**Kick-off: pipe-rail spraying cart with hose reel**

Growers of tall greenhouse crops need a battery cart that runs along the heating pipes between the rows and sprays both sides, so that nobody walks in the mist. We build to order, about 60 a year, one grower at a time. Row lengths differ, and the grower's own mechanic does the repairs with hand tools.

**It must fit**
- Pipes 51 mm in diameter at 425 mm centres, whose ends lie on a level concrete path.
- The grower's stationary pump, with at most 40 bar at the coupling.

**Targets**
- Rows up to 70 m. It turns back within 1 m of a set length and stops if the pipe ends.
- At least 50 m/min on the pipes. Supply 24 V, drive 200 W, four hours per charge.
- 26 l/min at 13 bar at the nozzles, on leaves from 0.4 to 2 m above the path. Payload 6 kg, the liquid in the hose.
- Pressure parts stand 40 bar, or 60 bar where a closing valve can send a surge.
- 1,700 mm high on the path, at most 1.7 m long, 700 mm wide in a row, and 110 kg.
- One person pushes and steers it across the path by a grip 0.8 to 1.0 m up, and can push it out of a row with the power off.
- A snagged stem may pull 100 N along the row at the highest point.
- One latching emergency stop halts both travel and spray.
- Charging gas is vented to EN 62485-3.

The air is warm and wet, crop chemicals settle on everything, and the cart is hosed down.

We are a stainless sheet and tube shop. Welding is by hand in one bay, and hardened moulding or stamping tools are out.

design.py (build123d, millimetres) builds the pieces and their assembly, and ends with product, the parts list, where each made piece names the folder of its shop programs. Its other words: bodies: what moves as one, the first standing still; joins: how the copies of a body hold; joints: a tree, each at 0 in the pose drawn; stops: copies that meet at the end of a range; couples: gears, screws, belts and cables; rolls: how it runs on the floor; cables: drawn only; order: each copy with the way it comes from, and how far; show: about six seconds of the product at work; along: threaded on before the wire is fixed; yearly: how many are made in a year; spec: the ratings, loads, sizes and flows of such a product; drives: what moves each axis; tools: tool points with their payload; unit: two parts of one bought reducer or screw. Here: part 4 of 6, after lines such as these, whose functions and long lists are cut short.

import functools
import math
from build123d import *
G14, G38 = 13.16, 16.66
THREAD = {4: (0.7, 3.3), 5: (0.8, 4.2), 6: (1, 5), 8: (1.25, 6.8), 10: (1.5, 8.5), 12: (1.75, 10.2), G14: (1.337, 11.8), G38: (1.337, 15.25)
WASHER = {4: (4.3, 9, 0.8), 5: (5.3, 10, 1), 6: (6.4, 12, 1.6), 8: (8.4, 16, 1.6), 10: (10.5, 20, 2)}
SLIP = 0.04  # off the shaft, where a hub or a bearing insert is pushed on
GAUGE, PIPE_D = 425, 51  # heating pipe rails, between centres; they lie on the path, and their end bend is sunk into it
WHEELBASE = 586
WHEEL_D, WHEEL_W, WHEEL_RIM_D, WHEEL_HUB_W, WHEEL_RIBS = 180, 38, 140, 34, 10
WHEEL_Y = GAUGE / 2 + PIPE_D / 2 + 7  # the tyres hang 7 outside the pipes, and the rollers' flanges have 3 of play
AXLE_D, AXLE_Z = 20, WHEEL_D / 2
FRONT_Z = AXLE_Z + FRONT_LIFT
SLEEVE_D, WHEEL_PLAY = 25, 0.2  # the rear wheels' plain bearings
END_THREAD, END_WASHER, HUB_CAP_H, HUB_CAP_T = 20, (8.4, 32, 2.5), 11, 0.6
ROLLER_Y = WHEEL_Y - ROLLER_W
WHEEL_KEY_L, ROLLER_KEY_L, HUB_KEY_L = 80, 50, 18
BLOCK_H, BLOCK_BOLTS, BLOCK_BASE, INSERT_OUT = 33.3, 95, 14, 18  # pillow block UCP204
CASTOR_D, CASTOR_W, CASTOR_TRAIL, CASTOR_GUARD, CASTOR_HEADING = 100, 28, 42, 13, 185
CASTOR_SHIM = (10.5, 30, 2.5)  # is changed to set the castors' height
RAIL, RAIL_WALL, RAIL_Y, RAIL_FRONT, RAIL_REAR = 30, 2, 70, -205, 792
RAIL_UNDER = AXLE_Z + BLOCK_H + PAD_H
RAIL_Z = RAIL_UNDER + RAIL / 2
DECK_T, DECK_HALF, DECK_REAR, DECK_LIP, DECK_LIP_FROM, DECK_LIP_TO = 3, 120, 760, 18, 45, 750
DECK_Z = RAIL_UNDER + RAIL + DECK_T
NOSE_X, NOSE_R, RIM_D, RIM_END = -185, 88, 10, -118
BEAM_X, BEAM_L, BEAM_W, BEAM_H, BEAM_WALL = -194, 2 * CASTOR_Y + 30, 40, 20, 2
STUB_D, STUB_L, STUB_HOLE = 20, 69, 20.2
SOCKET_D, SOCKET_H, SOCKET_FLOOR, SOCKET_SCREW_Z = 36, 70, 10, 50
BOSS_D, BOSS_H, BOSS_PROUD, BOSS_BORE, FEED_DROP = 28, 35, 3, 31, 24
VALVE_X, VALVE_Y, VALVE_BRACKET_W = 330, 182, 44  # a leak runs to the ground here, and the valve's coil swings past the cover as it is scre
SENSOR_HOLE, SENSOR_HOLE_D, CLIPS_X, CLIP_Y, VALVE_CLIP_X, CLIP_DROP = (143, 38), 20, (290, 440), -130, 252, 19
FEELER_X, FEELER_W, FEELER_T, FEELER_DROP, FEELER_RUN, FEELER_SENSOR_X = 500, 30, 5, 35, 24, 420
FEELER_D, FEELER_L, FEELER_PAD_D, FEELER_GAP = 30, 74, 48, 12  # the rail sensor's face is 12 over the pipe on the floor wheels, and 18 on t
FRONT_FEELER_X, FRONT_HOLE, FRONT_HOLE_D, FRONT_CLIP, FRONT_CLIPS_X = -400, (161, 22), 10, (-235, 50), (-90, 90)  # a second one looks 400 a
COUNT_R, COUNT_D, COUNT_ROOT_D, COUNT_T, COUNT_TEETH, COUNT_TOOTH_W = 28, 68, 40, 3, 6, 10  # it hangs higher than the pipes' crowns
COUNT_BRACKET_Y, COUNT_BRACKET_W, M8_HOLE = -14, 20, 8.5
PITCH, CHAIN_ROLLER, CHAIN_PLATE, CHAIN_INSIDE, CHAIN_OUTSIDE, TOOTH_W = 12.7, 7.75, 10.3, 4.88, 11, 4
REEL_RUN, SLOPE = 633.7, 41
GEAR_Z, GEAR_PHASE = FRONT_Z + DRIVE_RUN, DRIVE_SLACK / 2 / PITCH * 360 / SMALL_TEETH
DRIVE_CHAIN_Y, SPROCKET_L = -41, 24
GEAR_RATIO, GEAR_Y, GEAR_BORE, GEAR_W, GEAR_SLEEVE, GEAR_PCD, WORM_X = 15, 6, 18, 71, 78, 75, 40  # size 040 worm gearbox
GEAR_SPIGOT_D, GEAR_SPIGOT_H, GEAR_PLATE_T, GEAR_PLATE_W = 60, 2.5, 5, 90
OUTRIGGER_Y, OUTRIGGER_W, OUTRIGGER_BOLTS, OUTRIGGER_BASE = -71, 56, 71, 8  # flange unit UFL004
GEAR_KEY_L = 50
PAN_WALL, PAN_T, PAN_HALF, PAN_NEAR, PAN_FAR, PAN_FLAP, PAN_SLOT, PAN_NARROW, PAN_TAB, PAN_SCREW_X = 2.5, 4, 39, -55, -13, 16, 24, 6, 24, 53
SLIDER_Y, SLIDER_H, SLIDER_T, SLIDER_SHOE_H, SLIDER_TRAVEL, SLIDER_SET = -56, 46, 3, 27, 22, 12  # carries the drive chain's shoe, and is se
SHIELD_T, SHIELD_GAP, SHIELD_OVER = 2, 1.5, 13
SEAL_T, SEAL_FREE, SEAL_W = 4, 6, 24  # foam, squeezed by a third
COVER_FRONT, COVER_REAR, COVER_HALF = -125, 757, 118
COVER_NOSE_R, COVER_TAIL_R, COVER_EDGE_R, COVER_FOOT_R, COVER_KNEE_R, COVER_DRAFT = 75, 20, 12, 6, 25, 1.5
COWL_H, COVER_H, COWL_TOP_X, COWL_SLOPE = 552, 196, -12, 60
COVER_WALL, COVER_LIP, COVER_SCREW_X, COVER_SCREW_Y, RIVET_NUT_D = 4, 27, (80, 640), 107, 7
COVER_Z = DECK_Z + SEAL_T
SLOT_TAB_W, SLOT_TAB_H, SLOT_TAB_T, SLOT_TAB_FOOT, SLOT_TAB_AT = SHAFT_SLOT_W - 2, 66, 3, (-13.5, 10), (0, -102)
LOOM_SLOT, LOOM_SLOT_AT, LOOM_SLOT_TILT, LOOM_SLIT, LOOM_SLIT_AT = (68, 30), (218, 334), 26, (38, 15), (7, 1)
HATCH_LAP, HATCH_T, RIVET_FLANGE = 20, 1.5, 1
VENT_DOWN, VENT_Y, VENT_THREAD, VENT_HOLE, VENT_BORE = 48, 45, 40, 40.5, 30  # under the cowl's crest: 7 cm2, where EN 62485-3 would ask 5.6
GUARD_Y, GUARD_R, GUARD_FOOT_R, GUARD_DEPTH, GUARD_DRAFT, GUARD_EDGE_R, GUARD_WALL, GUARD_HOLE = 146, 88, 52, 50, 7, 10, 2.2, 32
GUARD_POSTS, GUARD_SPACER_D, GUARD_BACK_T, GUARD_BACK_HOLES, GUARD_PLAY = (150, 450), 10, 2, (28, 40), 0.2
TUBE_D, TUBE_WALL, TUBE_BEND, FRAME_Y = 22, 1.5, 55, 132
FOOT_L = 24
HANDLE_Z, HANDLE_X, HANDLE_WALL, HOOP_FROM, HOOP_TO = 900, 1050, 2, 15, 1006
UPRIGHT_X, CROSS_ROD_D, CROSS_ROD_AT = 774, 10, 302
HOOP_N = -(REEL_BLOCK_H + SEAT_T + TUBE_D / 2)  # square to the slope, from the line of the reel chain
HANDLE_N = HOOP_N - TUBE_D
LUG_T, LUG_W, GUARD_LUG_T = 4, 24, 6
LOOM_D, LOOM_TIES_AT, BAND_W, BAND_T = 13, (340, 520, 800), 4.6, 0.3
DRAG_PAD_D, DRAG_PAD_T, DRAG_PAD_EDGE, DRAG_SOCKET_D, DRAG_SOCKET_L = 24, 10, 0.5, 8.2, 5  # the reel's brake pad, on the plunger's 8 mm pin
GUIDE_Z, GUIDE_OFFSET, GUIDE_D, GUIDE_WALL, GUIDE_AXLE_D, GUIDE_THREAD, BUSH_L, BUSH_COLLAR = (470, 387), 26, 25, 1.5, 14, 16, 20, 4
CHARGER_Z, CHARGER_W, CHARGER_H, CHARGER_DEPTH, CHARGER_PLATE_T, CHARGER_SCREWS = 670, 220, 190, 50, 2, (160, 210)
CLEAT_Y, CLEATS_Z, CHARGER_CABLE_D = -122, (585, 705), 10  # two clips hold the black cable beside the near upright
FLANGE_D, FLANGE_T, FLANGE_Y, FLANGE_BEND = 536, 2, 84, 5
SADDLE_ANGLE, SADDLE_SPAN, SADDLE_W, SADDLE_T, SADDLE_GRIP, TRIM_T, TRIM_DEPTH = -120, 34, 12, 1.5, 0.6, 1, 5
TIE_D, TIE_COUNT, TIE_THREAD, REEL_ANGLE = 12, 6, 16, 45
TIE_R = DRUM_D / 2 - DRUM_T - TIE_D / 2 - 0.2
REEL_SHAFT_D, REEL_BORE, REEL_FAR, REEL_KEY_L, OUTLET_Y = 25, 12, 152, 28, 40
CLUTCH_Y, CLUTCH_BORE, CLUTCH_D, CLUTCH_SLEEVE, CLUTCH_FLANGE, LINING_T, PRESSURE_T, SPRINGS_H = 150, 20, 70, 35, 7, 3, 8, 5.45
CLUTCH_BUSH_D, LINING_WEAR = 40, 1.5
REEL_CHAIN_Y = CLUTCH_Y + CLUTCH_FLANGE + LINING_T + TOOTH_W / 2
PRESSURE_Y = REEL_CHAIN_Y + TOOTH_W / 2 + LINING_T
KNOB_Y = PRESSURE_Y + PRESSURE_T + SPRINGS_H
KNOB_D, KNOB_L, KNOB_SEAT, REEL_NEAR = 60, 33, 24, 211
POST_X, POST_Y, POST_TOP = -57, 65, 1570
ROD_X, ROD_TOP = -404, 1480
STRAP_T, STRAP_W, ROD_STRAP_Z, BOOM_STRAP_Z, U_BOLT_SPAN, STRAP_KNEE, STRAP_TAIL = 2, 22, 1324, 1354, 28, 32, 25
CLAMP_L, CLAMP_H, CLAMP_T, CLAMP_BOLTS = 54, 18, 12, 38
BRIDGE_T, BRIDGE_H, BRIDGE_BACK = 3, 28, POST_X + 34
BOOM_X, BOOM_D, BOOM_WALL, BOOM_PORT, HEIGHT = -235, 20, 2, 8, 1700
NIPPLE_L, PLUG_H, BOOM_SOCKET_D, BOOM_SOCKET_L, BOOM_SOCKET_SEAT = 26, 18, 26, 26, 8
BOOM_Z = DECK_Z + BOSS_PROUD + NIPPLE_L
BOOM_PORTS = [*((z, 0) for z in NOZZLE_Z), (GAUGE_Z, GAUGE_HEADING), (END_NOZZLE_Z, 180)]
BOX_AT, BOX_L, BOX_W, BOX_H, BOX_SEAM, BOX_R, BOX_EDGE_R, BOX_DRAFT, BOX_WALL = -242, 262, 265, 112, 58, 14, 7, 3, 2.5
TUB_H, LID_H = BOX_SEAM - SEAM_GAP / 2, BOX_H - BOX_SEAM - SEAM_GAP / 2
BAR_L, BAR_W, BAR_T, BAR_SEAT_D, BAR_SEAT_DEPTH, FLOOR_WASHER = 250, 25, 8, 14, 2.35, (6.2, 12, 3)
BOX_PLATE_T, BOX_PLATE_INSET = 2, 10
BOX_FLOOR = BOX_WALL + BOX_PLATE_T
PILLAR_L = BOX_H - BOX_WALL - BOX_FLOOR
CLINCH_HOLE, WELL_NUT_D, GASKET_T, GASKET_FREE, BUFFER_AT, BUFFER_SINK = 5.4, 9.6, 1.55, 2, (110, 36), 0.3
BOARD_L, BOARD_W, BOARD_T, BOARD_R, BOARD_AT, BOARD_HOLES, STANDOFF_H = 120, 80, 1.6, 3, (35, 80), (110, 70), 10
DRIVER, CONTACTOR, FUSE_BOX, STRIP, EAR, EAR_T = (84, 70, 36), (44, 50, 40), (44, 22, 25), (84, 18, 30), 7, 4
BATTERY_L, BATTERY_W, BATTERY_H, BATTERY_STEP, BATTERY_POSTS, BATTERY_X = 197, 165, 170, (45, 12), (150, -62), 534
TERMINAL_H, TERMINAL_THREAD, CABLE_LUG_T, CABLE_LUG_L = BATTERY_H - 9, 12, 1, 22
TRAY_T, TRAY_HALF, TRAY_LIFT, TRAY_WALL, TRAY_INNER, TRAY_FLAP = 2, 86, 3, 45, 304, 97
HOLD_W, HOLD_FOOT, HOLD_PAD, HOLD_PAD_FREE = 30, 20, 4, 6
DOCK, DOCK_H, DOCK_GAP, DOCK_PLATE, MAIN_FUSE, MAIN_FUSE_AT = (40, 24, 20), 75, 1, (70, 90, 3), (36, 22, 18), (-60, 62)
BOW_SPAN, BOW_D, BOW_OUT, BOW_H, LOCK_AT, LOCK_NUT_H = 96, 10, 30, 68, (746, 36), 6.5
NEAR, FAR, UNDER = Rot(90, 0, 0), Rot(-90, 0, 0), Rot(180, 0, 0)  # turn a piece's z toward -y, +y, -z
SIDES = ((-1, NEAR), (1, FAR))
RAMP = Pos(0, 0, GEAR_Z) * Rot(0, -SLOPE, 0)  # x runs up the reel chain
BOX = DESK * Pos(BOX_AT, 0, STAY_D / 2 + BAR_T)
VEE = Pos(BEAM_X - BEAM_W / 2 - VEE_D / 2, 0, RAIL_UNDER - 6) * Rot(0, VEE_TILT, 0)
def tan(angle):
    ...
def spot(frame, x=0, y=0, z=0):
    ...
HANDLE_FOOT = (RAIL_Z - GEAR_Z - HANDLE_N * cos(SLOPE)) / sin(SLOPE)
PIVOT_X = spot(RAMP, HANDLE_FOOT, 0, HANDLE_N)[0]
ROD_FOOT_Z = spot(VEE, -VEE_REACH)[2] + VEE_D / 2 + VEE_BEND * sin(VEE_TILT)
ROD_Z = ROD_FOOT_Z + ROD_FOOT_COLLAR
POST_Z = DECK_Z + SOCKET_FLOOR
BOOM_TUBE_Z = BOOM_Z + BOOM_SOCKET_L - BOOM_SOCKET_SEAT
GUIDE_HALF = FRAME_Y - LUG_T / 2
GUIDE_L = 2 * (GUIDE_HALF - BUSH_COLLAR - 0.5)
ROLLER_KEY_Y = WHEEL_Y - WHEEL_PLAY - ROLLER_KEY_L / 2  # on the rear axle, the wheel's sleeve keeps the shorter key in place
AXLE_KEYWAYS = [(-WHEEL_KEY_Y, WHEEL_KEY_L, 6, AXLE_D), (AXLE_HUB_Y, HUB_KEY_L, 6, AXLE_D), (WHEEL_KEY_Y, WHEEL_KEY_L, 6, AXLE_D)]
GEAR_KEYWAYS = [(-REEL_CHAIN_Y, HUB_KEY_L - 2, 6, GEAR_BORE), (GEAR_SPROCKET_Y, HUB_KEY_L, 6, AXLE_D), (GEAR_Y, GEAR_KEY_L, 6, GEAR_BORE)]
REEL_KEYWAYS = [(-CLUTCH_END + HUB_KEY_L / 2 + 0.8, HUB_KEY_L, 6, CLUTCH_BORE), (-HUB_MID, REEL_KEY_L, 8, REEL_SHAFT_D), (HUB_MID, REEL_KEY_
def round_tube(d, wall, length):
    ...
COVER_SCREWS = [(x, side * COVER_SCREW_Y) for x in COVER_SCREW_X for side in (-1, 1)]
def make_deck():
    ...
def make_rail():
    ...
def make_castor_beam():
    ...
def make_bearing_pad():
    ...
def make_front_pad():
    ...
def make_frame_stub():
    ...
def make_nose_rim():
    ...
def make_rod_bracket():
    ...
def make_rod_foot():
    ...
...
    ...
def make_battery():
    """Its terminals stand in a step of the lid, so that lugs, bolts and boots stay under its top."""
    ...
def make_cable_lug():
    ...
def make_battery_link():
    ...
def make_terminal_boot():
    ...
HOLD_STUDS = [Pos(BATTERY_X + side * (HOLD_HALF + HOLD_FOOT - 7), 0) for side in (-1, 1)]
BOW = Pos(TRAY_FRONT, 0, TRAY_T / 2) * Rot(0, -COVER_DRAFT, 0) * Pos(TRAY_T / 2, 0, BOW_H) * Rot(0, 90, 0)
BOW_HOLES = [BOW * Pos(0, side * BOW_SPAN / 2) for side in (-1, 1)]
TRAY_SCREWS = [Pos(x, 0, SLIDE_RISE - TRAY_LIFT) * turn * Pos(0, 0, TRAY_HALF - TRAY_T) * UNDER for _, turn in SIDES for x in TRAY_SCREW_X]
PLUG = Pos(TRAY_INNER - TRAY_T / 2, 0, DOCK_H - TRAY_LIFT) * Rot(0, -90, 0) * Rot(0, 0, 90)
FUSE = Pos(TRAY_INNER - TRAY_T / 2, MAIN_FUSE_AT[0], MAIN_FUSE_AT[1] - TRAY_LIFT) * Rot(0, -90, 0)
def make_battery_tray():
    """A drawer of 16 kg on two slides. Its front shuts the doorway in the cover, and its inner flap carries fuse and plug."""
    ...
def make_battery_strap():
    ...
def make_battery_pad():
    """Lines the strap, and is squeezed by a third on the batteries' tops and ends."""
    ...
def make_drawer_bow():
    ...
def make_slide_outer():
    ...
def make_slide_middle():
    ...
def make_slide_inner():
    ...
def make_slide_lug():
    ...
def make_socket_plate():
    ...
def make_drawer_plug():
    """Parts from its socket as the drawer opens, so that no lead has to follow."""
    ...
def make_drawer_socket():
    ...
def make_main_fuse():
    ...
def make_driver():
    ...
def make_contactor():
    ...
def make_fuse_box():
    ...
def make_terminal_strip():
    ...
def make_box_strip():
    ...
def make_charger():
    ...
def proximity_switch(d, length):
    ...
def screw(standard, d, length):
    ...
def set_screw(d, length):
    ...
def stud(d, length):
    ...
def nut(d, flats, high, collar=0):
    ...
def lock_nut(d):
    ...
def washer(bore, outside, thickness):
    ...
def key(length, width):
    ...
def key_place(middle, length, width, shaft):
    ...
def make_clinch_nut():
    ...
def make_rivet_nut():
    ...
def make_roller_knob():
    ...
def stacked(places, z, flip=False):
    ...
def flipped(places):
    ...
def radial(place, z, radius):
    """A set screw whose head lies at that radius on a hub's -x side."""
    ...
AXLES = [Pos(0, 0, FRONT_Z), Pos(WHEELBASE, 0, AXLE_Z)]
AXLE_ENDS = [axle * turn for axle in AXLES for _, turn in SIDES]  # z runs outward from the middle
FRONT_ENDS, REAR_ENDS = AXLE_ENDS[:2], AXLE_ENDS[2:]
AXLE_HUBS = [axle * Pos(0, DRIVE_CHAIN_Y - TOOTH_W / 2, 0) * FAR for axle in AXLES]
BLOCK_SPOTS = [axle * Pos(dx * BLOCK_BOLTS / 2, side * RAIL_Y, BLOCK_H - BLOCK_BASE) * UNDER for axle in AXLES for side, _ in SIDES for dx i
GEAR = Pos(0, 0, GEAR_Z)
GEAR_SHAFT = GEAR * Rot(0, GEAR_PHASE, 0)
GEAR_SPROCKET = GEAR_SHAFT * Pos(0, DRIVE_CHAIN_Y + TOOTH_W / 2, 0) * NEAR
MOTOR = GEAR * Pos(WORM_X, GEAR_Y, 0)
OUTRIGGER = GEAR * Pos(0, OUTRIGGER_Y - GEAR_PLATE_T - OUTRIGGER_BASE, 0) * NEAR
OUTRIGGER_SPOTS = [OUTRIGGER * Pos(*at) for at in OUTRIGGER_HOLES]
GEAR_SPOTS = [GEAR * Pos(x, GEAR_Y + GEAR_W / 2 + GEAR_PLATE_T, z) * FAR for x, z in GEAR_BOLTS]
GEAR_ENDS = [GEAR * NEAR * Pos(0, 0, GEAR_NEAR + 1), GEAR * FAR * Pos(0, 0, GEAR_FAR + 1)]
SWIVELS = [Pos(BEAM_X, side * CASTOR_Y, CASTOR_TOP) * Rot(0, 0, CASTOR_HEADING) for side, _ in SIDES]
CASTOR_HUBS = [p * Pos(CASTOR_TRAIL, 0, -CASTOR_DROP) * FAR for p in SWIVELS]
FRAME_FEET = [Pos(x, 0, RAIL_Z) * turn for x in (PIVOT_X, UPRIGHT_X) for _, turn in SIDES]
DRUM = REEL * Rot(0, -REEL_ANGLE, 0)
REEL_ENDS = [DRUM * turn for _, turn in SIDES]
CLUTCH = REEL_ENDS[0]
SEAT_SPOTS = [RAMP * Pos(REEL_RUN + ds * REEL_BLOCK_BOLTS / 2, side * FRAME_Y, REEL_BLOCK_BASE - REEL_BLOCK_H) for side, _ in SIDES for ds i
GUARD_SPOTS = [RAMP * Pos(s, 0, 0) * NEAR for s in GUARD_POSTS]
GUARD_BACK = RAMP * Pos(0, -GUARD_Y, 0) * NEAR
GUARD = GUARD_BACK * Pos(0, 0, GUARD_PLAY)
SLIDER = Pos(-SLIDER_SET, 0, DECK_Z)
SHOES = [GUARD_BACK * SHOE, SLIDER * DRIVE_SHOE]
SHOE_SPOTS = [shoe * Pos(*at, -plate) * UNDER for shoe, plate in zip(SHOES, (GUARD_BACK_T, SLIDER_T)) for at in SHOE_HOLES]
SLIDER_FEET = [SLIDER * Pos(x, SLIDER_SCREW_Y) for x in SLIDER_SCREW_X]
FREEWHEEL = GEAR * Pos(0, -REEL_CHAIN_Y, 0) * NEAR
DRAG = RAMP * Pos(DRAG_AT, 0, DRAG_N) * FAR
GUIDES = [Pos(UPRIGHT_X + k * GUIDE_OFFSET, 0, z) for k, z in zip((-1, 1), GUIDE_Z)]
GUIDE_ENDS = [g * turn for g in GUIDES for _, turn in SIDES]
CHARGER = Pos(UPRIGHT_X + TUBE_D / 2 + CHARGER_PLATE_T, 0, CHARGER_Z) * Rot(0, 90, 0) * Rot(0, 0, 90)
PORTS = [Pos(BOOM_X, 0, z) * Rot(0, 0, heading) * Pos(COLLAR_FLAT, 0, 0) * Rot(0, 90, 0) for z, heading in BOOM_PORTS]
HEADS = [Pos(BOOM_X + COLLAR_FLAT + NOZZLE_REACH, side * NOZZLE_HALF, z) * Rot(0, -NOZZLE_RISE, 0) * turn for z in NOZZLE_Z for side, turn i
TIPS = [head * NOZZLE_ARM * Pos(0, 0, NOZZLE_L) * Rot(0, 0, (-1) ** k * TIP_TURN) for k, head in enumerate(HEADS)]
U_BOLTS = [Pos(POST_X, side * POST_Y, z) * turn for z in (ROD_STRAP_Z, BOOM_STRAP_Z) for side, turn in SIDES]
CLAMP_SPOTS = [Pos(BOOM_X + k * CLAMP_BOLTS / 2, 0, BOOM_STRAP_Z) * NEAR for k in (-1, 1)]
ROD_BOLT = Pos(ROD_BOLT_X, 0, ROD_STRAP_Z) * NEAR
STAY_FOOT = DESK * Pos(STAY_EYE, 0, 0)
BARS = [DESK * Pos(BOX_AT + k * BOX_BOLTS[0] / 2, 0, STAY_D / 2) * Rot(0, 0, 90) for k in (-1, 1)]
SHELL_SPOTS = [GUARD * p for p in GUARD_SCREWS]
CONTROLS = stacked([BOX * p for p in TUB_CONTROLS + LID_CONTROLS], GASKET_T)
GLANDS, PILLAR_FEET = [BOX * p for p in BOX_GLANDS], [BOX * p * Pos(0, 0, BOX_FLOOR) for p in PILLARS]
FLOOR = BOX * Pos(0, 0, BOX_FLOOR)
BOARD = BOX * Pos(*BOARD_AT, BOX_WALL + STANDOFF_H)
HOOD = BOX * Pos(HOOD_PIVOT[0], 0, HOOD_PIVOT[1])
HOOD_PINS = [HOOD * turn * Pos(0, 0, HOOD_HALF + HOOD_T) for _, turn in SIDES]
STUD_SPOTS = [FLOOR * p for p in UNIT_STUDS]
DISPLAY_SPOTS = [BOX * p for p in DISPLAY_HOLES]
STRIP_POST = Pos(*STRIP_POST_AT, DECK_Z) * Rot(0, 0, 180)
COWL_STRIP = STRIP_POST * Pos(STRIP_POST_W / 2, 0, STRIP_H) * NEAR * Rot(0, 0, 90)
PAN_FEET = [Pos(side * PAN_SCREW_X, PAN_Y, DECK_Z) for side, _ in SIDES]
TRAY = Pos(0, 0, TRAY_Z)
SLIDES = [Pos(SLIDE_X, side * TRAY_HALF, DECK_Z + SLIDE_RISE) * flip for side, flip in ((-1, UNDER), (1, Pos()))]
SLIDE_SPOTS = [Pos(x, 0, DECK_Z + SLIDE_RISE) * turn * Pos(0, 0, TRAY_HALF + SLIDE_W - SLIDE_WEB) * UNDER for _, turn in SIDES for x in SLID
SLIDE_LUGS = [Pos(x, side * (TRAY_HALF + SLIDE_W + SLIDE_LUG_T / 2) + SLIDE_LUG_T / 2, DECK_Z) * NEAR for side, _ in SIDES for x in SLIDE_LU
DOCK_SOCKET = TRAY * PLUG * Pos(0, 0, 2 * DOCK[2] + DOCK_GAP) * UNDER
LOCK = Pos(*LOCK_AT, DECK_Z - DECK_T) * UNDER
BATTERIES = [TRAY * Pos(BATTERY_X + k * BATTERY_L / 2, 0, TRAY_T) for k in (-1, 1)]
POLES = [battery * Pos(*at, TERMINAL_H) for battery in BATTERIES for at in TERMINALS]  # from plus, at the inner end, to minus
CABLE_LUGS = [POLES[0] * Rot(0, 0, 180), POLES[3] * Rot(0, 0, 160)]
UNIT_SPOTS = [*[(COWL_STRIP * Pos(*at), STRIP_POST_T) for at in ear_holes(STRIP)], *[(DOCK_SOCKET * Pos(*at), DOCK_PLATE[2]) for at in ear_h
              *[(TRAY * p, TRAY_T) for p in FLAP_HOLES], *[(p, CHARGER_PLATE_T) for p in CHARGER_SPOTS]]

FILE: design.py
COUNTER = Pos(WHEELBASE, COUNT_BRACKET_Y, AXLE_Z + COUNT_R) * FAR
FEELER = Pos(FEELER_SENSOR_X, -GAUGE / 2, RAIL_UNDER - FEELER_DROP - FEELER_T)
FRONT_FEELER = Pos(FRONT_FEELER_X, GAUGE / 2, RAIL_UNDER - BEAM_H - FEELER_T)
FEELERS = [FEELER, FRONT_FEELER]
COUNTER_BACK, COUNTER_L, FEELER_BACK = 25, 40, spot(FEELER)[2] - PIPE_D - FEELER_GAP  # both are set by their nuts, the wheel sensor 1 from the pulse disc
COUPLING = Pos(UPRIGHT_X + GUIDE_OFFSET - 10, 0, GUIDE_Z[1] + GUIDE_D / 2 + 9) * Rot(0, 90, 0)
COWL_VENT = Pos(0, 0, COVER_Z) * VENT
HATCH_PLACE = Pos(0, 0, COVER_Z) * HATCH
HATCH_SPOTS = [HATCH_PLACE * Pos(*at) for at in HATCH_SCREWS]
LOOM_GROMMET = Pos(LOOM_SLOT_AT[0], (LOOM_SLOT_AT[1] - COVER_Z) * tan(COVER_DRAFT) - COVER_HALF, LOOM_SLOT_AT[1]) * Rot(-COVER_DRAFT, 0, 0) * NEAR * Rot(0, 0, LOOM_SLOT_TILT)

LOOM_TIES = [RAMP * Pos(s, -FRAME_Y, 0) for s in LOOM_TIES_AT]
CABLE_CLIPS = [*[Pos(x, SENSOR_HOLE[1], DECK_Z - DECK_T) for x in CLIPS_X], Pos(FEELER_X, CLIP_Y, RAIL_UNDER - FEELER_T) * Rot(0, 0, 90), Pos(VALVE_CLIP_X, RAIL_Y, RAIL_UNDER) * Rot(0, 0, 90),
               Pos(*FRONT_CLIP, DECK_Z - DECK_T) * Rot(0, 0, 90), *[Pos(x, FRONT_HOLE[1], DECK_Z - DECK_T) for x in FRONT_CLIPS_X]]
CLEATS = [Pos(spot(CHARGER)[0], CLEAT_Y, z) * Rot(0, -90, 0) for z in CLEATS_Z]
SHAFT_R, REEL_SHAFT_R = (AXLE_D - SLIP) / 2, (REEL_SHAFT_D - SLIP) / 2


def each(places, piece):
    return [place * piece for place in places]


if __name__ == "__main__":
    assembly = Compound(children=[
        Pos(0, 0, DECK_Z - DECK_T) * make_deck(),  # Deck-1
        *each([Pos(0, side * RAIL_Y, RAIL_Z) for side, _ in SIDES], make_rail()),  # Rail
        *each([Pos(x, side * RAIL_Y, RAIL_Z) * Rot(0, out, 0) for x, out in ((RAIL_FRONT, -90), (RAIL_REAR, 90)) for side, _ in SIDES], make_rail_cap()),  # Rail cap
        *each([AXLES[0] * Pos(0, side * RAIL_Y, BLOCK_H) for side, _ in SIDES], make_front_pad()),  # Front pad
        *each([AXLES[1] * Pos(0, side * RAIL_Y, BLOCK_H) for side, _ in SIDES], make_bearing_pad()),  # Bearing pad
        Pos(BEAM_X, 0, RAIL_UNDER - BEAM_H / 2) * Rot(0, 0, 90) * make_castor_beam(),  # Castor beam-1
        *each([Pos(p.position) * Pos(0, 0, CASTOR_SHIM[2] + BEAM_WALL) for p in SWIVELS], nut(10, 17, 8)),  # Weld nut
        *each(stacked(FRAME_FEET, FRAME_Y - TUBE_D / 2 - STUB_L), make_frame_stub()),  # Frame stub
        Pos(NOSE_X, 0, DECK_Z - DECK_T + 0.5) * make_nose_rim(),  # Nose rim-1
        VEE * make_rod_bracket(),  # Rod bracket-1
        Pos(ROD_X, 0, ROD_FOOT_Z) * make_rod_foot(),  # Rod foot-1
        *each([Pos(BOOM_X, 0, DECK_Z + BOSS_PROUD), VALVE_FOOT * Rot(0, 0, -90)], make_deck_boss()),  # Deck boss
        make_feed_pipe(),  # Feed pipe-1
        Pos(VALVE_X, VALVE_Y, RAIL_UNDER - FEELER_T) * make_valve_bracket(),  # Valve bracket-1
        GEAR * Pos(0, GEAR_Y + GEAR_W / 2 + GEAR_PLATE_T, 0) * NEAR * make_gearbox_plate(),  # Gearbox plate-1
        GEAR * Pos(0, OUTRIGGER_Y, 0) * NEAR * make_bearing_plate(),  # Bearing plate-1
        *each([Pos(POST_X, side * POST_Y, DECK_Z) * Rot(0, 0, 180) for side, _ in SIDES], make_post_socket()),  # Post socket
        COUNTER * make_counter_bracket(),  # Counter bracket-1
        Pos(0, PAN_FAR + SHIELD_GAP + SHIELD_T, FRONT_Z + SHIELD_OVER) * NEAR * make_chain_shield(),  # Chain shield-1
        Pos(*SLOT_TAB_AT, DECK_Z) * nut(5, 9, SEAL_T),  # Tab nut-1
        Pos(*SLOT_TAB_AT, COVER_Z) * make_slot_tab(),  # Slot tab-1
        Pos(*SLOT_TAB_AT, COVER_Z + SLOT_TAB_T) * screw("ISO7380", 5, 8),  # Tab screw-1
        Pos(FEELER_X, 0, RAIL_UNDER) * make_feeler_bracket(),  # Feeler bracket-1
        FRONT_FEELER * Rot(0, 0, 90) * make_front_feeler(),  # Front feeler-1
        STRIP_POST * make_strip_post(),  # Strip post-1
        *each(SLIDE_LUGS, make_slide_lug()),  # Slide lug
        Pos(spot(DOCK_SOCKET)[0] - DOCK_PLATE[2], 0, DECK_Z) * Rot(0, 0, 90) * NEAR * make_socket_plate(),  # Socket plate-1
        LOCK * nut(8, 14, LOCK_NUT_H),  # Drawer nut-1

        *each(SWIVELS, washer(*CASTOR_SHIM)),  # Castor shim
        *each(SWIVELS, make_castor_head()),  # Castor head
        *each(SWIVELS, make_castor_fork()),  # Castor fork
        *each(CASTOR_HUBS, make_castor_wheel()),  # Castor wheel
        *each(stacked(CASTOR_HUBS, -CASTOR_W / 2), make_castor_tyre()),  # Castor tyre

        *each([axle * FAR for axle in AXLES], make_axle()),  # Axle
        *each([axle * FAR * key_place(*AXLE_KEYWAYS[1]) for axle in AXLES] + [GEAR_SHAFT * FAR * key_place(*GEAR_KEYWAYS[1]), DRUM * FAR * key_place(*REEL_KEYWAYS[0])], key(HUB_KEY_L, 6)),  # Hub key
        *each([AXLES[0] * FAR * key_place(*AXLE_KEYWAYS[k]) for k in (0, 2)], key(WHEEL_KEY_L, 6)),  # Wheel key
        *each([AXLES[1] * FAR * key_place(side * ROLLER_KEY_Y, ROLLER_KEY_L, 6, AXLE_D) for side, _ in SIDES], key(ROLLER_KEY_L, 6)),  # Roller key
        *each([AXLE_HUBS[0], GEAR_SPROCKET], make_drive_sprocket()),  # Drive sprocket
        AXLE_HUBS[1] * make_pulse_hub(),  # Pulse hub-1
        AXLE_HUBS[1] * make_pulse_disc(),  # Pulse disc-1
        *each([radial(p, HUB_SCREW_Z, SHAFT_R + 8) for p in (*AXLE_HUBS, GEAR_SPROCKET)], set_screw(6, 8)),  # Hub set screw
        *each([axle * Pos(0, side * RAIL_Y, 0) * FAR for axle in AXLES for side, _ in SIDES], make_axle_bearing()),  # Axle bearing
        *each(stacked(AXLE_ENDS, RAIL_Y), make_axle_insert()),  # Axle insert
        *each([*[radial(p, RAIL_Y + INSERT_OUT - 4, SHAFT_R + 5) for p in AXLE_ENDS], radial(OUTRIGGER, 12, SHAFT_R + 5), *[radial(p, CLUTCH_Y - 4, REEL_SHAFT_R + 5) for p in REEL_ENDS]], set_screw(5, 5)),  # Insert set screw
        *each(BLOCK_SPOTS, washer(*WASHER[10])),  # Bearing washer
        *each(stacked(BLOCK_SPOTS, WASHER[10][2]), screw("ISO4017", 10, 30)),  # Bearing bolt
        *each(stacked(AXLE_ENDS, RAIL_Y + INSERT_OUT), make_axle_spacer()),  # Axle spacer
        *each(stacked(FRONT_ENDS, ROLLER_Y), make_drive_roller()),  # Drive roller
        *each(stacked(FRONT_ENDS, ROLLER_Y), make_roller_tread()),  # Roller tread
        *each(stacked(REAR_ENDS, ROLLER_Y), make_rail_roller()),  # Rail roller
        *each(stacked(FRONT_ENDS, WHEEL_Y), make_wheel()),  # Wheel
        *each(stacked(FRONT_ENDS, WHEEL_Y), make_tyre()),  # Tyre
        *each(stacked(REAR_ENDS, WHEEL_Y), washer(AXLE_D, SLEEVE_D, WHEEL_HUB_W)),  # Wheel sleeve
        *each(stacked(REAR_ENDS, WHEEL_Y), make_rear_wheel()),  # Rear wheel
        *each(stacked(REAR_ENDS, WHEEL_Y), make_tyre()),  # Rear tyre
        *each(stacked(AXLE_ENDS, WHEEL_Y + WHEEL_HUB_W), washer(*END_WASHER)),  # Wheel washer
        *each(stacked(AXLE_ENDS, WHEEL_Y + WHEEL_HUB_W + END_WASHER[2]), screw("ISO7380", 8, 20)),  # Wheel screw
        *each(stacked(AXLE_ENDS, WHEEL_Y + WHEEL_HUB_W), make_hub_cap()),  # Hub cap

        GEAR * Pos(0, GEAR_Y, 0) * make_gearbox(),  # Gearbox-1
        GEAR_SHAFT * Pos(0, GEAR_Y, 0) * FAR * make_worm_wheel(),  # Worm wheel-1
        MOTOR * make_worm(),  # Worm-1
        MOTOR * make_motor_stator(),  # Motor stator-1
        MOTOR * make_motor_rotor(),  # Motor rotor-1
        *each([MOTOR * Pos(*at, MOTOR_FROM + MOTOR_FLANGE_T) for at in MOTOR_BOLTS], screw("ISO4762", 6, 16)),  # Motor screw
        *each(GEAR_SPOTS, washer(*WASHER[6])),  # Gearbox washer
        *each(stacked(GEAR_SPOTS, WASHER[6][2]), screw("ISO4762", 6, 16)),  # Gearbox screw
        GEAR_SHAFT * FAR * make_gear_shaft(),  # Gear shaft-1
        GEAR_SHAFT * FAR * key_place(*GEAR_KEYWAYS[2]) * key(GEAR_KEY_L, 6),  # Gearbox key-1
        GEAR_SHAFT * FAR * key_place(*GEAR_KEYWAYS[0]) * key(GEAR_KEYWAYS[0][1], 6),  # Freewheel key-1
        OUTRIGGER * make_shaft_bearing(),  # Shaft bearing-1
        OUTRIGGER * make_shaft_insert(),  # Shaft insert-1
        *each(OUTRIGGER_SPOTS, screw("ISO4017", 8, 25)),  # Flange bolt
        *each(stacked(OUTRIGGER_SPOTS, -OUTRIGGER_BASE - GEAR_PLATE_T, True), lock_nut(8)),  # Flange nut
        FREEWHEEL * Rot(0, 0, -GEAR_PHASE) * make_freewheel_hub(),  # Freewheel hub-1
        FREEWHEEL * make_freewheel(),  # Freewheel-1
        *each(GEAR_ENDS, washer(6.4, 25, 2)),  # Shaft washer
        *each(stacked(GEAR_ENDS, 2), screw("ISO4762", 6, 16)),  # Shaft screw
        AXLES[0] * Pos(0, DRIVE_CHAIN_Y, 0) * Rot(0, -90, 0) * NEAR * make_drive_chain(),  # Drive chain-1
        RAMP * Pos(0, -REEL_CHAIN_Y, 0) * NEAR * make_reel_chain(),  # Reel chain-1
        AXLES[0] * Pos(0, PAN_Y, 0) * make_chain_pan(),  # Chain pan-1
        *each(PAN_FEET, nut(6, 11, 5)),  # Pan nut
        *each(stacked(PAN_FEET, -DECK_T - PAN_T, True), washer(6.4, 18, WASHER[6][2])),  # Pan washer
        *each(stacked(PAN_FEET, -DECK_T - PAN_T - WASHER[6][2], True), screw("ISO4762", 6, 16)),  # Pan screw
        SLIDER * make_shoe_slider(),  # Shoe slider-1
        *each(stacked(SLIDER_FEET, SLIDER_T), nut(6, 11, 5)),  # Slider nut
        *each(stacked(SLIDER_FEET, -DECK_T, True), washer(*WASHER[6])),  # Slider washer
        *each(stacked(SLIDER_FEET, -DECK_T - WASHER[6][2], True), screw("ISO4762", 6, 16)),  # Slider screw

        *each(SLIDES, make_slide_outer()),  # Slide outer
        *each(SLIDES, make_slide_middle()),  # Slide middle
        *each(SLIDES, make_slide_inner()),  # Slide inner
        *each(SLIDE_SPOTS + [TRAY * p for p in TRAY_SCREWS], screw("ISO7380", 4, 5)),  # Slide screw
        TRAY * make_battery_tray(),  # Battery tray-1
        TRAY * BOW * make_drawer_bow(),  # Drawer bow-1
        *each(stacked([TRAY * p for p in BOW_HOLES], -TRAY_T, True), screw("ISO7380", 5, 12)),  # Bow screw
        LOCK * Pos(0, 0, LOCK_NUT_H) * make_roller_knob(),  # Drawer knob-1
        *each(BATTERIES, make_battery()),  # Battery
        *each(CABLE_LUGS, make_cable_lug()),  # Cable lug
        POLES[1] * Pos((BATTERY_L - BATTERY_POSTS[0]) / 2, 0) * make_battery_link(),  # Battery link-1
        *each(stacked(POLES, CABLE_LUG_T), screw("ISO4017", 6, 12)),  # Terminal bolt
        *each(stacked(POLES, CABLE_LUG_T), make_terminal_boot()),  # Terminal boot
        TRAY * Pos(BATTERY_X, 0, TRAY_T) * make_battery_strap(),  # Battery strap-1
        TRAY * Pos(BATTERY_X, 0, TRAY_T + BATTERY_H + HOLD_PAD) * make_battery_pad(),  # Battery pad-1
        *each([TRAY * p for p in HOLD_STUDS], stud(6, 16)),  # Strap stud
        *each(stacked([TRAY * p for p in HOLD_STUDS], 2 * TRAY_T), lock_nut(6)),  # Strap nut
        TRAY * FUSE * make_main_fuse(),  # Main fuse-1
        TRAY * PLUG * make_drawer_plug(),  # Drawer plug-1
        DOCK_SOCKET * make_drawer_socket(),  # Drawer socket-1

        COWL_STRIP * make_terminal_strip(),  # Terminal strip-1
        *each([p * Pos(0, 0, EAR_T) for p, _ in UNIT_SPOTS], screw("ISO4762", 4, 12)),  # Unit screw
        *each([p * Pos(0, 0, -t) * UNDER for p, t in UNIT_SPOTS] + stacked(STUD_SPOTS, EAR_T) + stacked(DISPLAY_SPOTS, -BOX_WALL, True), lock_nut(4)),  # Unit nut
        COUNTER * Pos(0, 0, -COUNTER_BACK) * proximity_switch(8, COUNTER_L),  # Wheel sensor-1
        *each([COUNTER * UNDER, COUNTER * Pos(0, 0, FEELER_T)], nut(8, 13, 4)),  # Wheel sensor nut
        *each([Pos(*spot(f)[:2], PIPE_D + FEELER_GAP) for f in FEELERS], proximity_switch(FEELER_D, FEELER_L)),  # Rail sensor
        *each([f * at * Rot(0, 0, 30) for f in FEELERS for at in (UNDER, Pos(0, 0, FEELER_T))], nut(FEELER_D, 36, 5)),  # Rail sensor nut
        Pos(*SENSOR_HOLE, DECK_Z) * make_deck_grommet(),  # Deck grommet-1
        Pos(*FRONT_HOLE, DECK_Z) * make_lead_grommet(),  # Lead grommet-1
        *each(CABLE_CLIPS, make_cable_clip()),  # Cable clip
        *each(CLEATS, make_cable_cleat()),  # Cable cleat
        *each(LOOM_TIES, make_loom_tie()),  # Loom tie

        VALVE_FOOT * make_flow_switch(),  # Flow switch-1
        VALVE_FOOT * Pos(0, 0, FLOW_SWITCH_L) * make_valve(),  # Solenoid valve-1
        DRUM * FAR * DRUM_ELBOW * make_elbow(),  # Elbow-1
        *each([*TAILS, DRUM * FAR * DRUM_TAIL], make_hose_tail()),  # Hose tail
        make_link_hose(),  # Link hose-1
        FILTER * make_filter(),  # Filter-1
        UNION * make_union_body(),  # Union body-1
        UNION * make_union_rotor(),  # Union rotor-1

        Pos(0, 0, DECK_Z) * make_cover_seal(),  # Cover seal-1
        Pos(0, 0, COVER_Z) * make_cover(),  # Cover-1
        *each([Pos(*at, COVER_Z) for at in COVER_SCREWS] + flipped(HATCH_SPOTS), make_rivet_nut()),  # Rivet nut
        *each([Pos(*at, DECK_Z) for at in COVER_SCREWS] + stacked(HATCH_SPOTS, RIVET_FLANGE), washer(5.3, 10, SEAL_T - RIVET_FLANGE)),  # Cover spacer
        HATCH_PLACE * Pos(0, 0, SEAL_T - SEAL_FREE) * make_hatch_seal(),  # Hatch seal-1
        HATCH_PLACE * Pos(0, 0, SEAL_T) * make_hatch_lid(),  # Hatch lid-1
        *each(stacked(HATCH_SPOTS, SEAL_T + HATCH_T), screw("ISO7380", 5, 16)),  # Hatch screw
        LOOM_GROMMET * make_loom_grommet(),  # Loom grommet-1
        *each([Pos(*at, DECK_Z - DECK_T) * UNDER for at in COVER_SCREWS], screw("ISO7380", 5, 16)),  # Cover screw
        *each([Pos(POST_X, side * POST_Y, COVER_Z + COWL_H) for side, _ in SIDES], make_post_grommet()),  # Post grommet
        COWL_VENT * make_vent(),  # Vent-1
        COWL_VENT * Pos(0, 0, -COVER_WALL) * UNDER * nut(VENT_THREAD, 46, 6),  # Vent nut-1
        GUARD * make_chain_guard(),  # Chain guard-1
        *each(stacked(SHELL_SPOTS, -GUARD_WALL - GUARD_BACK_T, True), make_clinch_nut()),  # Clinch nut
        *each(stacked(SHELL_SPOTS + stacked(DISPLAY_SPOTS, GASKET_T + EAR_T), GASKET_T - GASKET_FREE), washer(4.2, 9, GASKET_FREE)),  # Shell washer
        *each(stacked(SHELL_SPOTS, GASKET_T), screw("ISO7380", 4, 8)),  # Shell screw
        GUARD_BACK * make_guard_back(),  # Guard back-1
        *each(stacked(GUARD_SPOTS, FRAME_Y + GUARD_LUG_T / 2), make_guard_spacer()),  # Guard spacer
        *each(stacked(GUARD_SPOTS, GUARD_Y), screw("ISO4762", 5, 16)),  # Guard screw
        *each(SHOES, make_chain_shoe()),  # Chain shoe
        *each(SHOE_SPOTS, washer(*WASHER[5])),  # Shoe washer
        *each(stacked(SHOE_SPOTS, WASHER[5][2]), screw("ISO4762", 5, 16)),  # Shoe screw

        Pos(PIVOT_X, 0, RAIL_Z) * make_handle(),  # Handle-1
        RAMP * Pos(0, 0, HOOP_N) * make_reel_hoop(),  # Reel hoop-1
        *each([Pos(UPRIGHT_X, side * FRAME_Y, RAIL_Z + FOOT_L / 2) for side, _ in SIDES], make_upright()),  # Upright
        *each([*[RAMP * Pos(HANDLE_FOOT, side * FRAME_Y, HANDLE_N) * Rot(0, 90, 0) for side, _ in SIDES], *[Pos(UPRIGHT_X, side * FRAME_Y, RAIL_Z) for side, _ in SIDES],
               STAY_FOOT * Rot(0, 90, 0) * Rot(0, 0, 90)], make_tube_eye()),  # Tube eye
        RAMP * Pos(CROSS_ROD_AT, 0, HOOP_N) * FAR * make_cross_rod(),  # Cross rod-1
        *each([RAMP * Pos(REEL_RUN, side * FRAME_Y, HOOP_N + TUBE_D / 2) for side, _ in SIDES], make_bearing_seat()),  # Bearing seat
        *each(stacked(GUARD_SPOTS, FRAME_Y - GUARD_LUG_T / 2), make_guard_lug()),  # Guard lug
        DRAG * Pos(0, 0, FRAME_Y + LUG_T / 2) * UNDER * make_drag_lug(),  # Drag lug-1
        *each([g * Pos(0, side * FRAME_Y + LUG_T / 2, 0) * NEAR * Rot(0, 0, k * 90) for g, k in zip(GUIDES, (1, -1)) for side, _ in SIDES], make_roller_lug()),  # Roller lug
        STAY_FOOT * Pos(0, 0, -TUBE_D / 2 - LUG_T) * Rot(0, 0, 90) * make_stay_lug(),  # Stay lug-1
        CHARGER * Pos(0, 0, -CHARGER_PLATE_T) * make_charger_plate(),  # Charger plate-1
        CHARGER * make_charger(),  # Charger-1
        *each(stacked(FRAME_FEET, FRAME_Y + TUBE_D / 2), screw("ISO4017", 8, 40)),  # Frame bolt
        *each([g * FAR * Pos(0, 0, -GUIDE_L / 2) for g in GUIDES], make_hose_roller()),  # Hose roller
        *each(stacked(GUIDE_ENDS, GUIDE_L / 2), make_roller_bush()),  # Roller bush
        *each([g * FAR * Pos(0, 0, -GUIDE_HALF) for g in GUIDES], make_roller_axle()),  # Roller axle
        *each(stacked(GUIDE_ENDS, GUIDE_HALF + LUG_T), make_roller_knob()),  # Roller knob

        DRUM * FAR * make_reel_shaft(),  # Reel shaft-1
        DRUM * FAR * OUTLET * make_reel_outlet(),  # Reel outlet-1
        *each([DRUM * FAR * key_place(*keyway) for keyway in REEL_KEYWAYS[1:]], key(REEL_KEY_L, 8)),  # Reel key
        *each(stacked(REEL_ENDS, FLANGE_Y), make_reel_flange()),  # Reel flange
        *each(stacked(REEL_ENDS, FLANGE_Y + FLANGE_T), make_reel_hub()),  # Reel hub
        *each([end * Pos(*at, FLANGE_Y) * UNDER for end in REEL_ENDS for at in HUB_SPOTS], screw("ISO7380", 6, 12)),  # Hub screw

        DRUM * FAR * Rot(0, 0, DRUM_SEAM) * make_drum(),  # Drum-1
        *each([DRUM * FAR * Pos(*at, -FLANGE_Y) for k, at in enumerate(TIE_SPOTS) if 360 * k / TIE_COUNT != SADDLE_ANGLE % 360], make_tie_rod()),  # Tie rod
        DRUM * FAR * Rot(0, 0, SADDLE_ANGLE) * Pos(TIE_R, 0, -FLANGE_Y) * make_saddle_rod(),  # Saddle rod-1
        *each([end * Pos(*at, FLANGE_Y + FLANGE_T) for end in REEL_ENDS for at in TIE_SPOTS], screw("ISO7380", 6, 16)),  # Tie screw
        DRUM * FAR * Rot(0, 0, TRIM_ANGLE) * make_edge_trim(),  # Edge trim-1
        DRUM * FAR * SADDLE * make_hose_saddle(),  # Hose saddle-1
        *each(stacked([DRUM * FAR * SADDLE * at for at in SADDLE_HOLES], SADDLE_T), screw("ISO7380", 5, 12)),  # Saddle screw
        DRUM * FAR * make_hose(),  # Hose-1
        COUPLING * make_hose_coupling(),  # Hose coupling-1
        *each([RAMP * Pos(REEL_RUN, side * FRAME_Y, 0) * NEAR for side, _ in SIDES], make_reel_bearing()),  # Reel bearing
        *each(stacked(REEL_ENDS, FRAME_Y), make_reel_insert()),  # Reel insert
        *each(SEAT_SPOTS, washer(*WASHER[8])),  # Reel bearing washer
        *each(stacked(SEAT_SPOTS, WASHER[8][2]), screw("ISO4762", 8, 20)),  # Reel bearing screw
        CLUTCH * Pos(0, 0, CLUTCH_Y) * make_clutch_hub(),  # Clutch hub-1
        *each([CLUTCH * Pos(0, 0, y) for y in (CLUTCH_Y + CLUTCH_FLANGE, PRESSURE_Y - LINING_T)], make_friction_ring()),  # Friction ring
        RAMP * Pos(REEL_RUN, TOOTH_W / 2 - REEL_CHAIN_Y, 0) * NEAR * Rot(0, 0, REEL_SPROCKET_PHASE) * make_reel_sprocket(),  # Reel sprocket-1
        CLUTCH * Pos(0, 0, CLUTCH_Y + CLUTCH_FLANGE) * washer(CLUTCH_SLEEVE, CLUTCH_BUSH_D, CLUTCH_L - CLUTCH_FLANGE),  # Clutch bush-1
        CLUTCH * Pos(0, 0, PRESSURE_Y) * make_pressure_plate(),  # Pressure plate-1
        CLUTCH * Pos(0, 0, PRESSURE_Y + PRESSURE_T) * make_disc_springs(),  # Disc springs-1
        CLUTCH * Pos(0, 0, KNOB_Y) * make_clutch_knob(),  # Clutch knob-1
        CLUTCH * Pos(0, 0, KNOB_Y + KNOB_SEAT) * nut(12, 18, 6),  # Knob lock nut-1
        DRAG * Pos(0, 0, FLANGE_Y + FLANGE_T) * make_drag_pad(),  # Drag pad-1
        DRAG * Pos(0, 0, FLANGE_Y + FLANGE_T + DRAG_PAD_T - DRAG_SOCKET_L) * make_drag_plunger(),  # Drag plunger-1
        *each([DRAG * Pos(0, 0, FRAME_Y - LUG_T / 2) * UNDER, DRAG * Pos(0, 0, FRAME_Y + LUG_T / 2)], nut(12, 18, 6)),  # Drag lock nut

        Pos(BOOM_X, 0, BOOM_Z - NIPPLE_L) * make_foot_nipple(),  # Foot nipple-1
        Pos(BOOM_X, 0, BOOM_TUBE_Z) * make_boom(),  # Boom-1
        *each([Pos(BOOM_X, 0, BOOM_Z), Pos(BOOM_X, 0, HEIGHT - PLUG_H) * UNDER], make_boom_socket()),  # Boom socket
        *each([Pos(BOOM_X, 0, z) * Rot(0, 0, heading) for z, heading in BOOM_PORTS], make_boom_collar()),  # Boom collar
        Pos(BOOM_X, 0, HEIGHT - PLUG_H) * make_boom_plug(),  # Boom plug-1
        *each(PORTS[:-2], make_nozzle_body()),  # Nozzle body
        *each(HEADS, make_nozzle_head()),  # Nozzle head
        *each(TIPS, make_nozzle_tip()),  # Nozzle tip
        PORTS[-2] * make_gauge(),  # Gauge-1
        PORTS[-2] * Pos(0, 0, 33) * make_gauge_dial(),  # Gauge dial-1
        PORTS[-1] * make_end_nozzle(),  # End nozzle-1

        *each([Pos(POST_X, side * POST_Y, POST_Z) for side, _ in SIDES], make_post()),  # Post
        *each([radial(Pos(POST_X, side * POST_Y, DECK_Z), SOCKET_SCREW_Z, TUBE_D / 2 + 8) for side, _ in SIDES], set_screw(6, 8)),  # Post set screw
        Pos(ROD_X, 0, ROD_Z) * make_front_rod(),  # Front rod-1
        Pos(ROD_X, 0, ROD_STRAP_Z) * make_rod_clip(),  # Rod clip-1
        *each([Pos(POST_X, -POST_Y, POST_TOP), Pos(POST_X, POST_Y, POST_TOP), Pos(ROD_X, 0, ROD_TOP), *[RAMP * Pos(HOOP_FROM, side * FRAME_Y, HOOP_N) * Rot(0, -90, 0) for side, _ in SIDES]], make_tube_cap()),  # Tube cap
        *each([Pos(0, 0, ROD_STRAP_Z) * flip for flip in (UNDER, Pos())], make_rod_strap()),  # Rod strap
        *each([Pos(0, 0, BOOM_STRAP_Z) * flip for flip in (UNDER, Pos())], make_boom_strap()),  # Boom strap
        *each(U_BOLTS, make_u_bolt()),  # U bolt
        *each([u * Pos(k * U_BOLT_SPAN / 2, 0, TUBE_D / 2 + STRAP_T + ear) for u, ear in zip(U_BOLTS, (BRIDGE_T, BRIDGE_T, 0, 0)) for k in (-1, 1)], lock_nut(6)),  # U bolt nut
        ROD_BOLT * Pos(0, 0, LUG_T / 2 + STRAP_T) * screw("ISO4762", 6, 16),  # Rod bolt-1
        *each([Pos(BOOM_X, -side * STRAP_T, BOOM_STRAP_Z) * turn for side, turn in SIDES], make_boom_clamp()),  # Boom clamp
        *each(stacked(CLAMP_SPOTS, STRAP_T + CLAMP_T), screw("ISO7380", 6, 35)),  # Clamp bolt
        *each(stacked([ROD_BOLT], -LUG_T / 2 - STRAP_T, True) + stacked(CLAMP_SPOTS, -STRAP_T - CLAMP_T, True), lock_nut(6)),  # Mast nut
        Pos(0, 0, ROD_STRAP_Z) * make_stay_bridge(),  # Stay bridge-1
        STAY_FOOT * Pos(-FOOT_L / 2, 0, 0) * Rot(0, -90, 0) * make_stay(),  # Stay-1
        STAY_FOOT * Pos(0, 0, TUBE_D / 2) * screw("ISO4017", 8, 40),  # Stay bolt-1
        STAY_FOOT * Pos(0, 0, -TUBE_D / 2 - LUG_T) * UNDER * lock_nut(8),  # Stay nut-1

        *each(BARS, make_box_bar()),  # Box bar
        *each(stacked(PILLAR_FEET, -BOX_FLOOR - BAR_SEAT_DEPTH), washer(*FLOOR_WASHER)),  # Floor washer
        BOX * TUB * make_box_tub(),  # Box tub-1
        FLOOR * Pos(0, 0, -BOX_PLATE_T) * make_box_plate(),  # Box plate-1
        *each(PILLAR_FEET, make_pillar()),  # Box pillar
        *each(stacked(STUD_SPOTS, -BOX_PLATE_T), stud(4, 12)),  # Unit stud
        FLOOR * UNITS["driver"] * make_driver(),  # Motor driver-1
        FLOOR * UNITS["contactor"] * make_contactor(),  # Contactor-1
        FLOOR * UNITS["fuses"] * make_fuse_box(),  # Fuse box-1
        FLOOR * UNITS["strip"] * make_box_strip(),  # Box strip-1
        *each([BOARD * Pos(*at, -STANDOFF_H) for at in BOARD_SPOTS], round_tube(4.2, 0.6, STANDOFF_H)),  # Standoff
        BOARD * make_control_board(),  # Control board-1
        *each([BOARD * Pos(*at, BOARD_T) for at in BOARD_SPOTS], screw("ISO7380", 3, 8)),  # Board screw
        BOX * Pos(0, 0, TUB_H) * make_box_seal(),  # Box seal-1
        BOX * LID * make_box_shell(),  # Box shell-1
        *each(stacked(PILLAR_FEET, PILLAR_L + BOX_WALL + GASKET_T - GASKET_FREE), washer(6.2, 12, GASKET_FREE)),  # Lid washer
        *each(stacked(PILLAR_FEET, PILLAR_L + BOX_WALL + GASKET_T), screw("ISO7380", 6, 12)),  # Lid screw
        *each(stacked(CONTROLS, -GASKET_FREE), washer(22, 28, GASKET_FREE)),  # Control gasket
        CONTROLS[0] * make_beacon(),  # Beacon-1
        CONTROLS[1] * make_buzzer(),  # Buzzer-1
        CONTROLS[2] * make_main_switch(),  # Main switch-1
        CONTROLS[3] * make_stop_button(),  # Stop button-1
        *each(CONTROLS[4:], make_key_button()),  # Key button
        *each(stacked(CONTROLS, -GASKET_T - BOX_WALL, True), nut(22, 26, 4)),  # Ring nut
        BOX * DISPLAY * Pos(0, 0, GASKET_T - GASKET_FREE) * make_display_gasket(),  # Display gasket-1
        BOX * DISPLAY * Pos(0, 0, GASKET_T) * make_display(),  # Display-1
        *each(stacked(DISPLAY_SPOTS, 2 * GASKET_T + EAR_T), screw("ISO4762", 4, 16)),  # Display screw
        *each(stacked(GLANDS, GASKET_T - GASKET_FREE), washer(20, 24, GASKET_FREE)),  # Gland gasket
        *each(stacked(GLANDS, GASKET_T), make_gland()),  # Gland
        *each(stacked(GLANDS, -BOX_WALL, True), nut(20, 24, 5)),  # Gland nut
        BOX * BREATHER * Pos(0, 0, GASKET_T - GASKET_FREE) * washer(12, 16, GASKET_FREE),  # Breather gasket-1
        BOX * BREATHER * Pos(0, 0, GASKET_T) * make_breather(),  # Breather-1
        BOX * BREATHER * Pos(0, 0, -BOX_WALL) * UNDER * nut(12, 17, 5),  # Breather nut-1
        *each([BOX * p for p in BOX_PIVOTS], make_well_nut()),  # Well nut
        *each([BOX * Pos(BUFFER_AT[0], side * BUFFER_AT[1], BOX_H - BUFFER_SINK) for side, _ in SIDES], make_hood_buffer()),  # Hood buffer
        HOOD * make_hood(),  # Hood-1
        *each(HOOD_PINS, washer(5.3, 11, 1)),  # Hood washer
        *each(stacked(HOOD_PINS, 1), screw("ISO7380", 5, 20)),  # Hood screw
    ])


# ---------------------------------------------------------------- Pieces

def made(name, material, finish, **more):
    return {name: {"folder": name.lower().replace(" ", "_"), "material": material, "finish": finish, **more}}


def bought(name, what, finish, grams, *threads, **more):
    return {name: {"bought": what, "finish": finish, "grams": grams, **({"threads": list(threads)} if threads else {}), **more}}


def standard(what, *names):
    return {name: {"bought": what, "finish": "stainless steel"} for name in names}


def thread(male, d, start, end, pitch=None):
    start, end = ((0, 0, p) if isinstance(p, (int, float)) else p for p in (start, end))
    return {"male": male, "d": d, "pitch": pitch or THREAD[d][0], "from": list(start), "to": list(end)}


def collar_thread(d, z, inner, outer):
    return thread(False, d, (-outer, 0, z), (-inner, 0, z))


def inline_threads(length):
    return thread(True, G38, 0, -10), thread(False, G38, length, length - 11)


STAINLESS, ACID_PROOF, SHEET_ALUMINIUM, ACETAL = "stainless steel 304", "stainless steel 316", "aluminium 5052-H32", "acetal (POM)"
STEEL, BLACK, GREY, PALE, TARNISHED = "stainless steel", "black plastic", "#b4b8c2 plastic", "#d6d6d4 plastic", "#77726a paint"
DC_MOTOR, GEARBOX = "DC motor 24 V 200 W, 3000 rpm, brushed, permanent magnet, IEC 56 B5, IP65", "worm gearbox size 040, 15:1, hollow 18 mm output, oil-filled and sealed"
CASTOR = "self-centring swivel castor 100 mm, sprung to 0 or 180 degrees when lifted, M10 stem, polyurethane tread, with wire guard"
WHEEL = "wheel 180 x 38, polyamide centre, 20 mm bore with DIN 6885 keyway, rubber tyre"
LOOSE_WHEEL = "wheel 180 x 38, polyamide centre, plain bearing on a stainless axle sleeve of 20 mm bore, rubber tyre"
FREEWHEEL_NAME, SLIDE = "sprag freewheel sprocket, 14 teeth for ISO 083 chain, keyed 18 mm bore", "telescopic ball slide 12.7 x 37, 450 long, 480 travel, 60 kg a pair, stainless"
NOZZLE = "twin swivel nozzle holder G1/4, 40 bar, with check valve, FKM seals and 80-02 flat-fan tips"
UNION_NAME, GAUGE_NAME = "rotary union G3/8, 90 degrees, 60 bar, FKM seal", "pressure gauge 63 mm, 0 to 40 bar, G1/4 back entry"
AXLE_BLOCK, REEL_BLOCK, FLANGE_UNIT = "pillow block ball bearing UCP204, sealed", "pillow block ball bearing UP005, stainless, sealed", "flange ball bearing unit UFL004, stainless, sealed"
BARREL = thread(True, 22, 0, -14, 1)

PIECES = {}
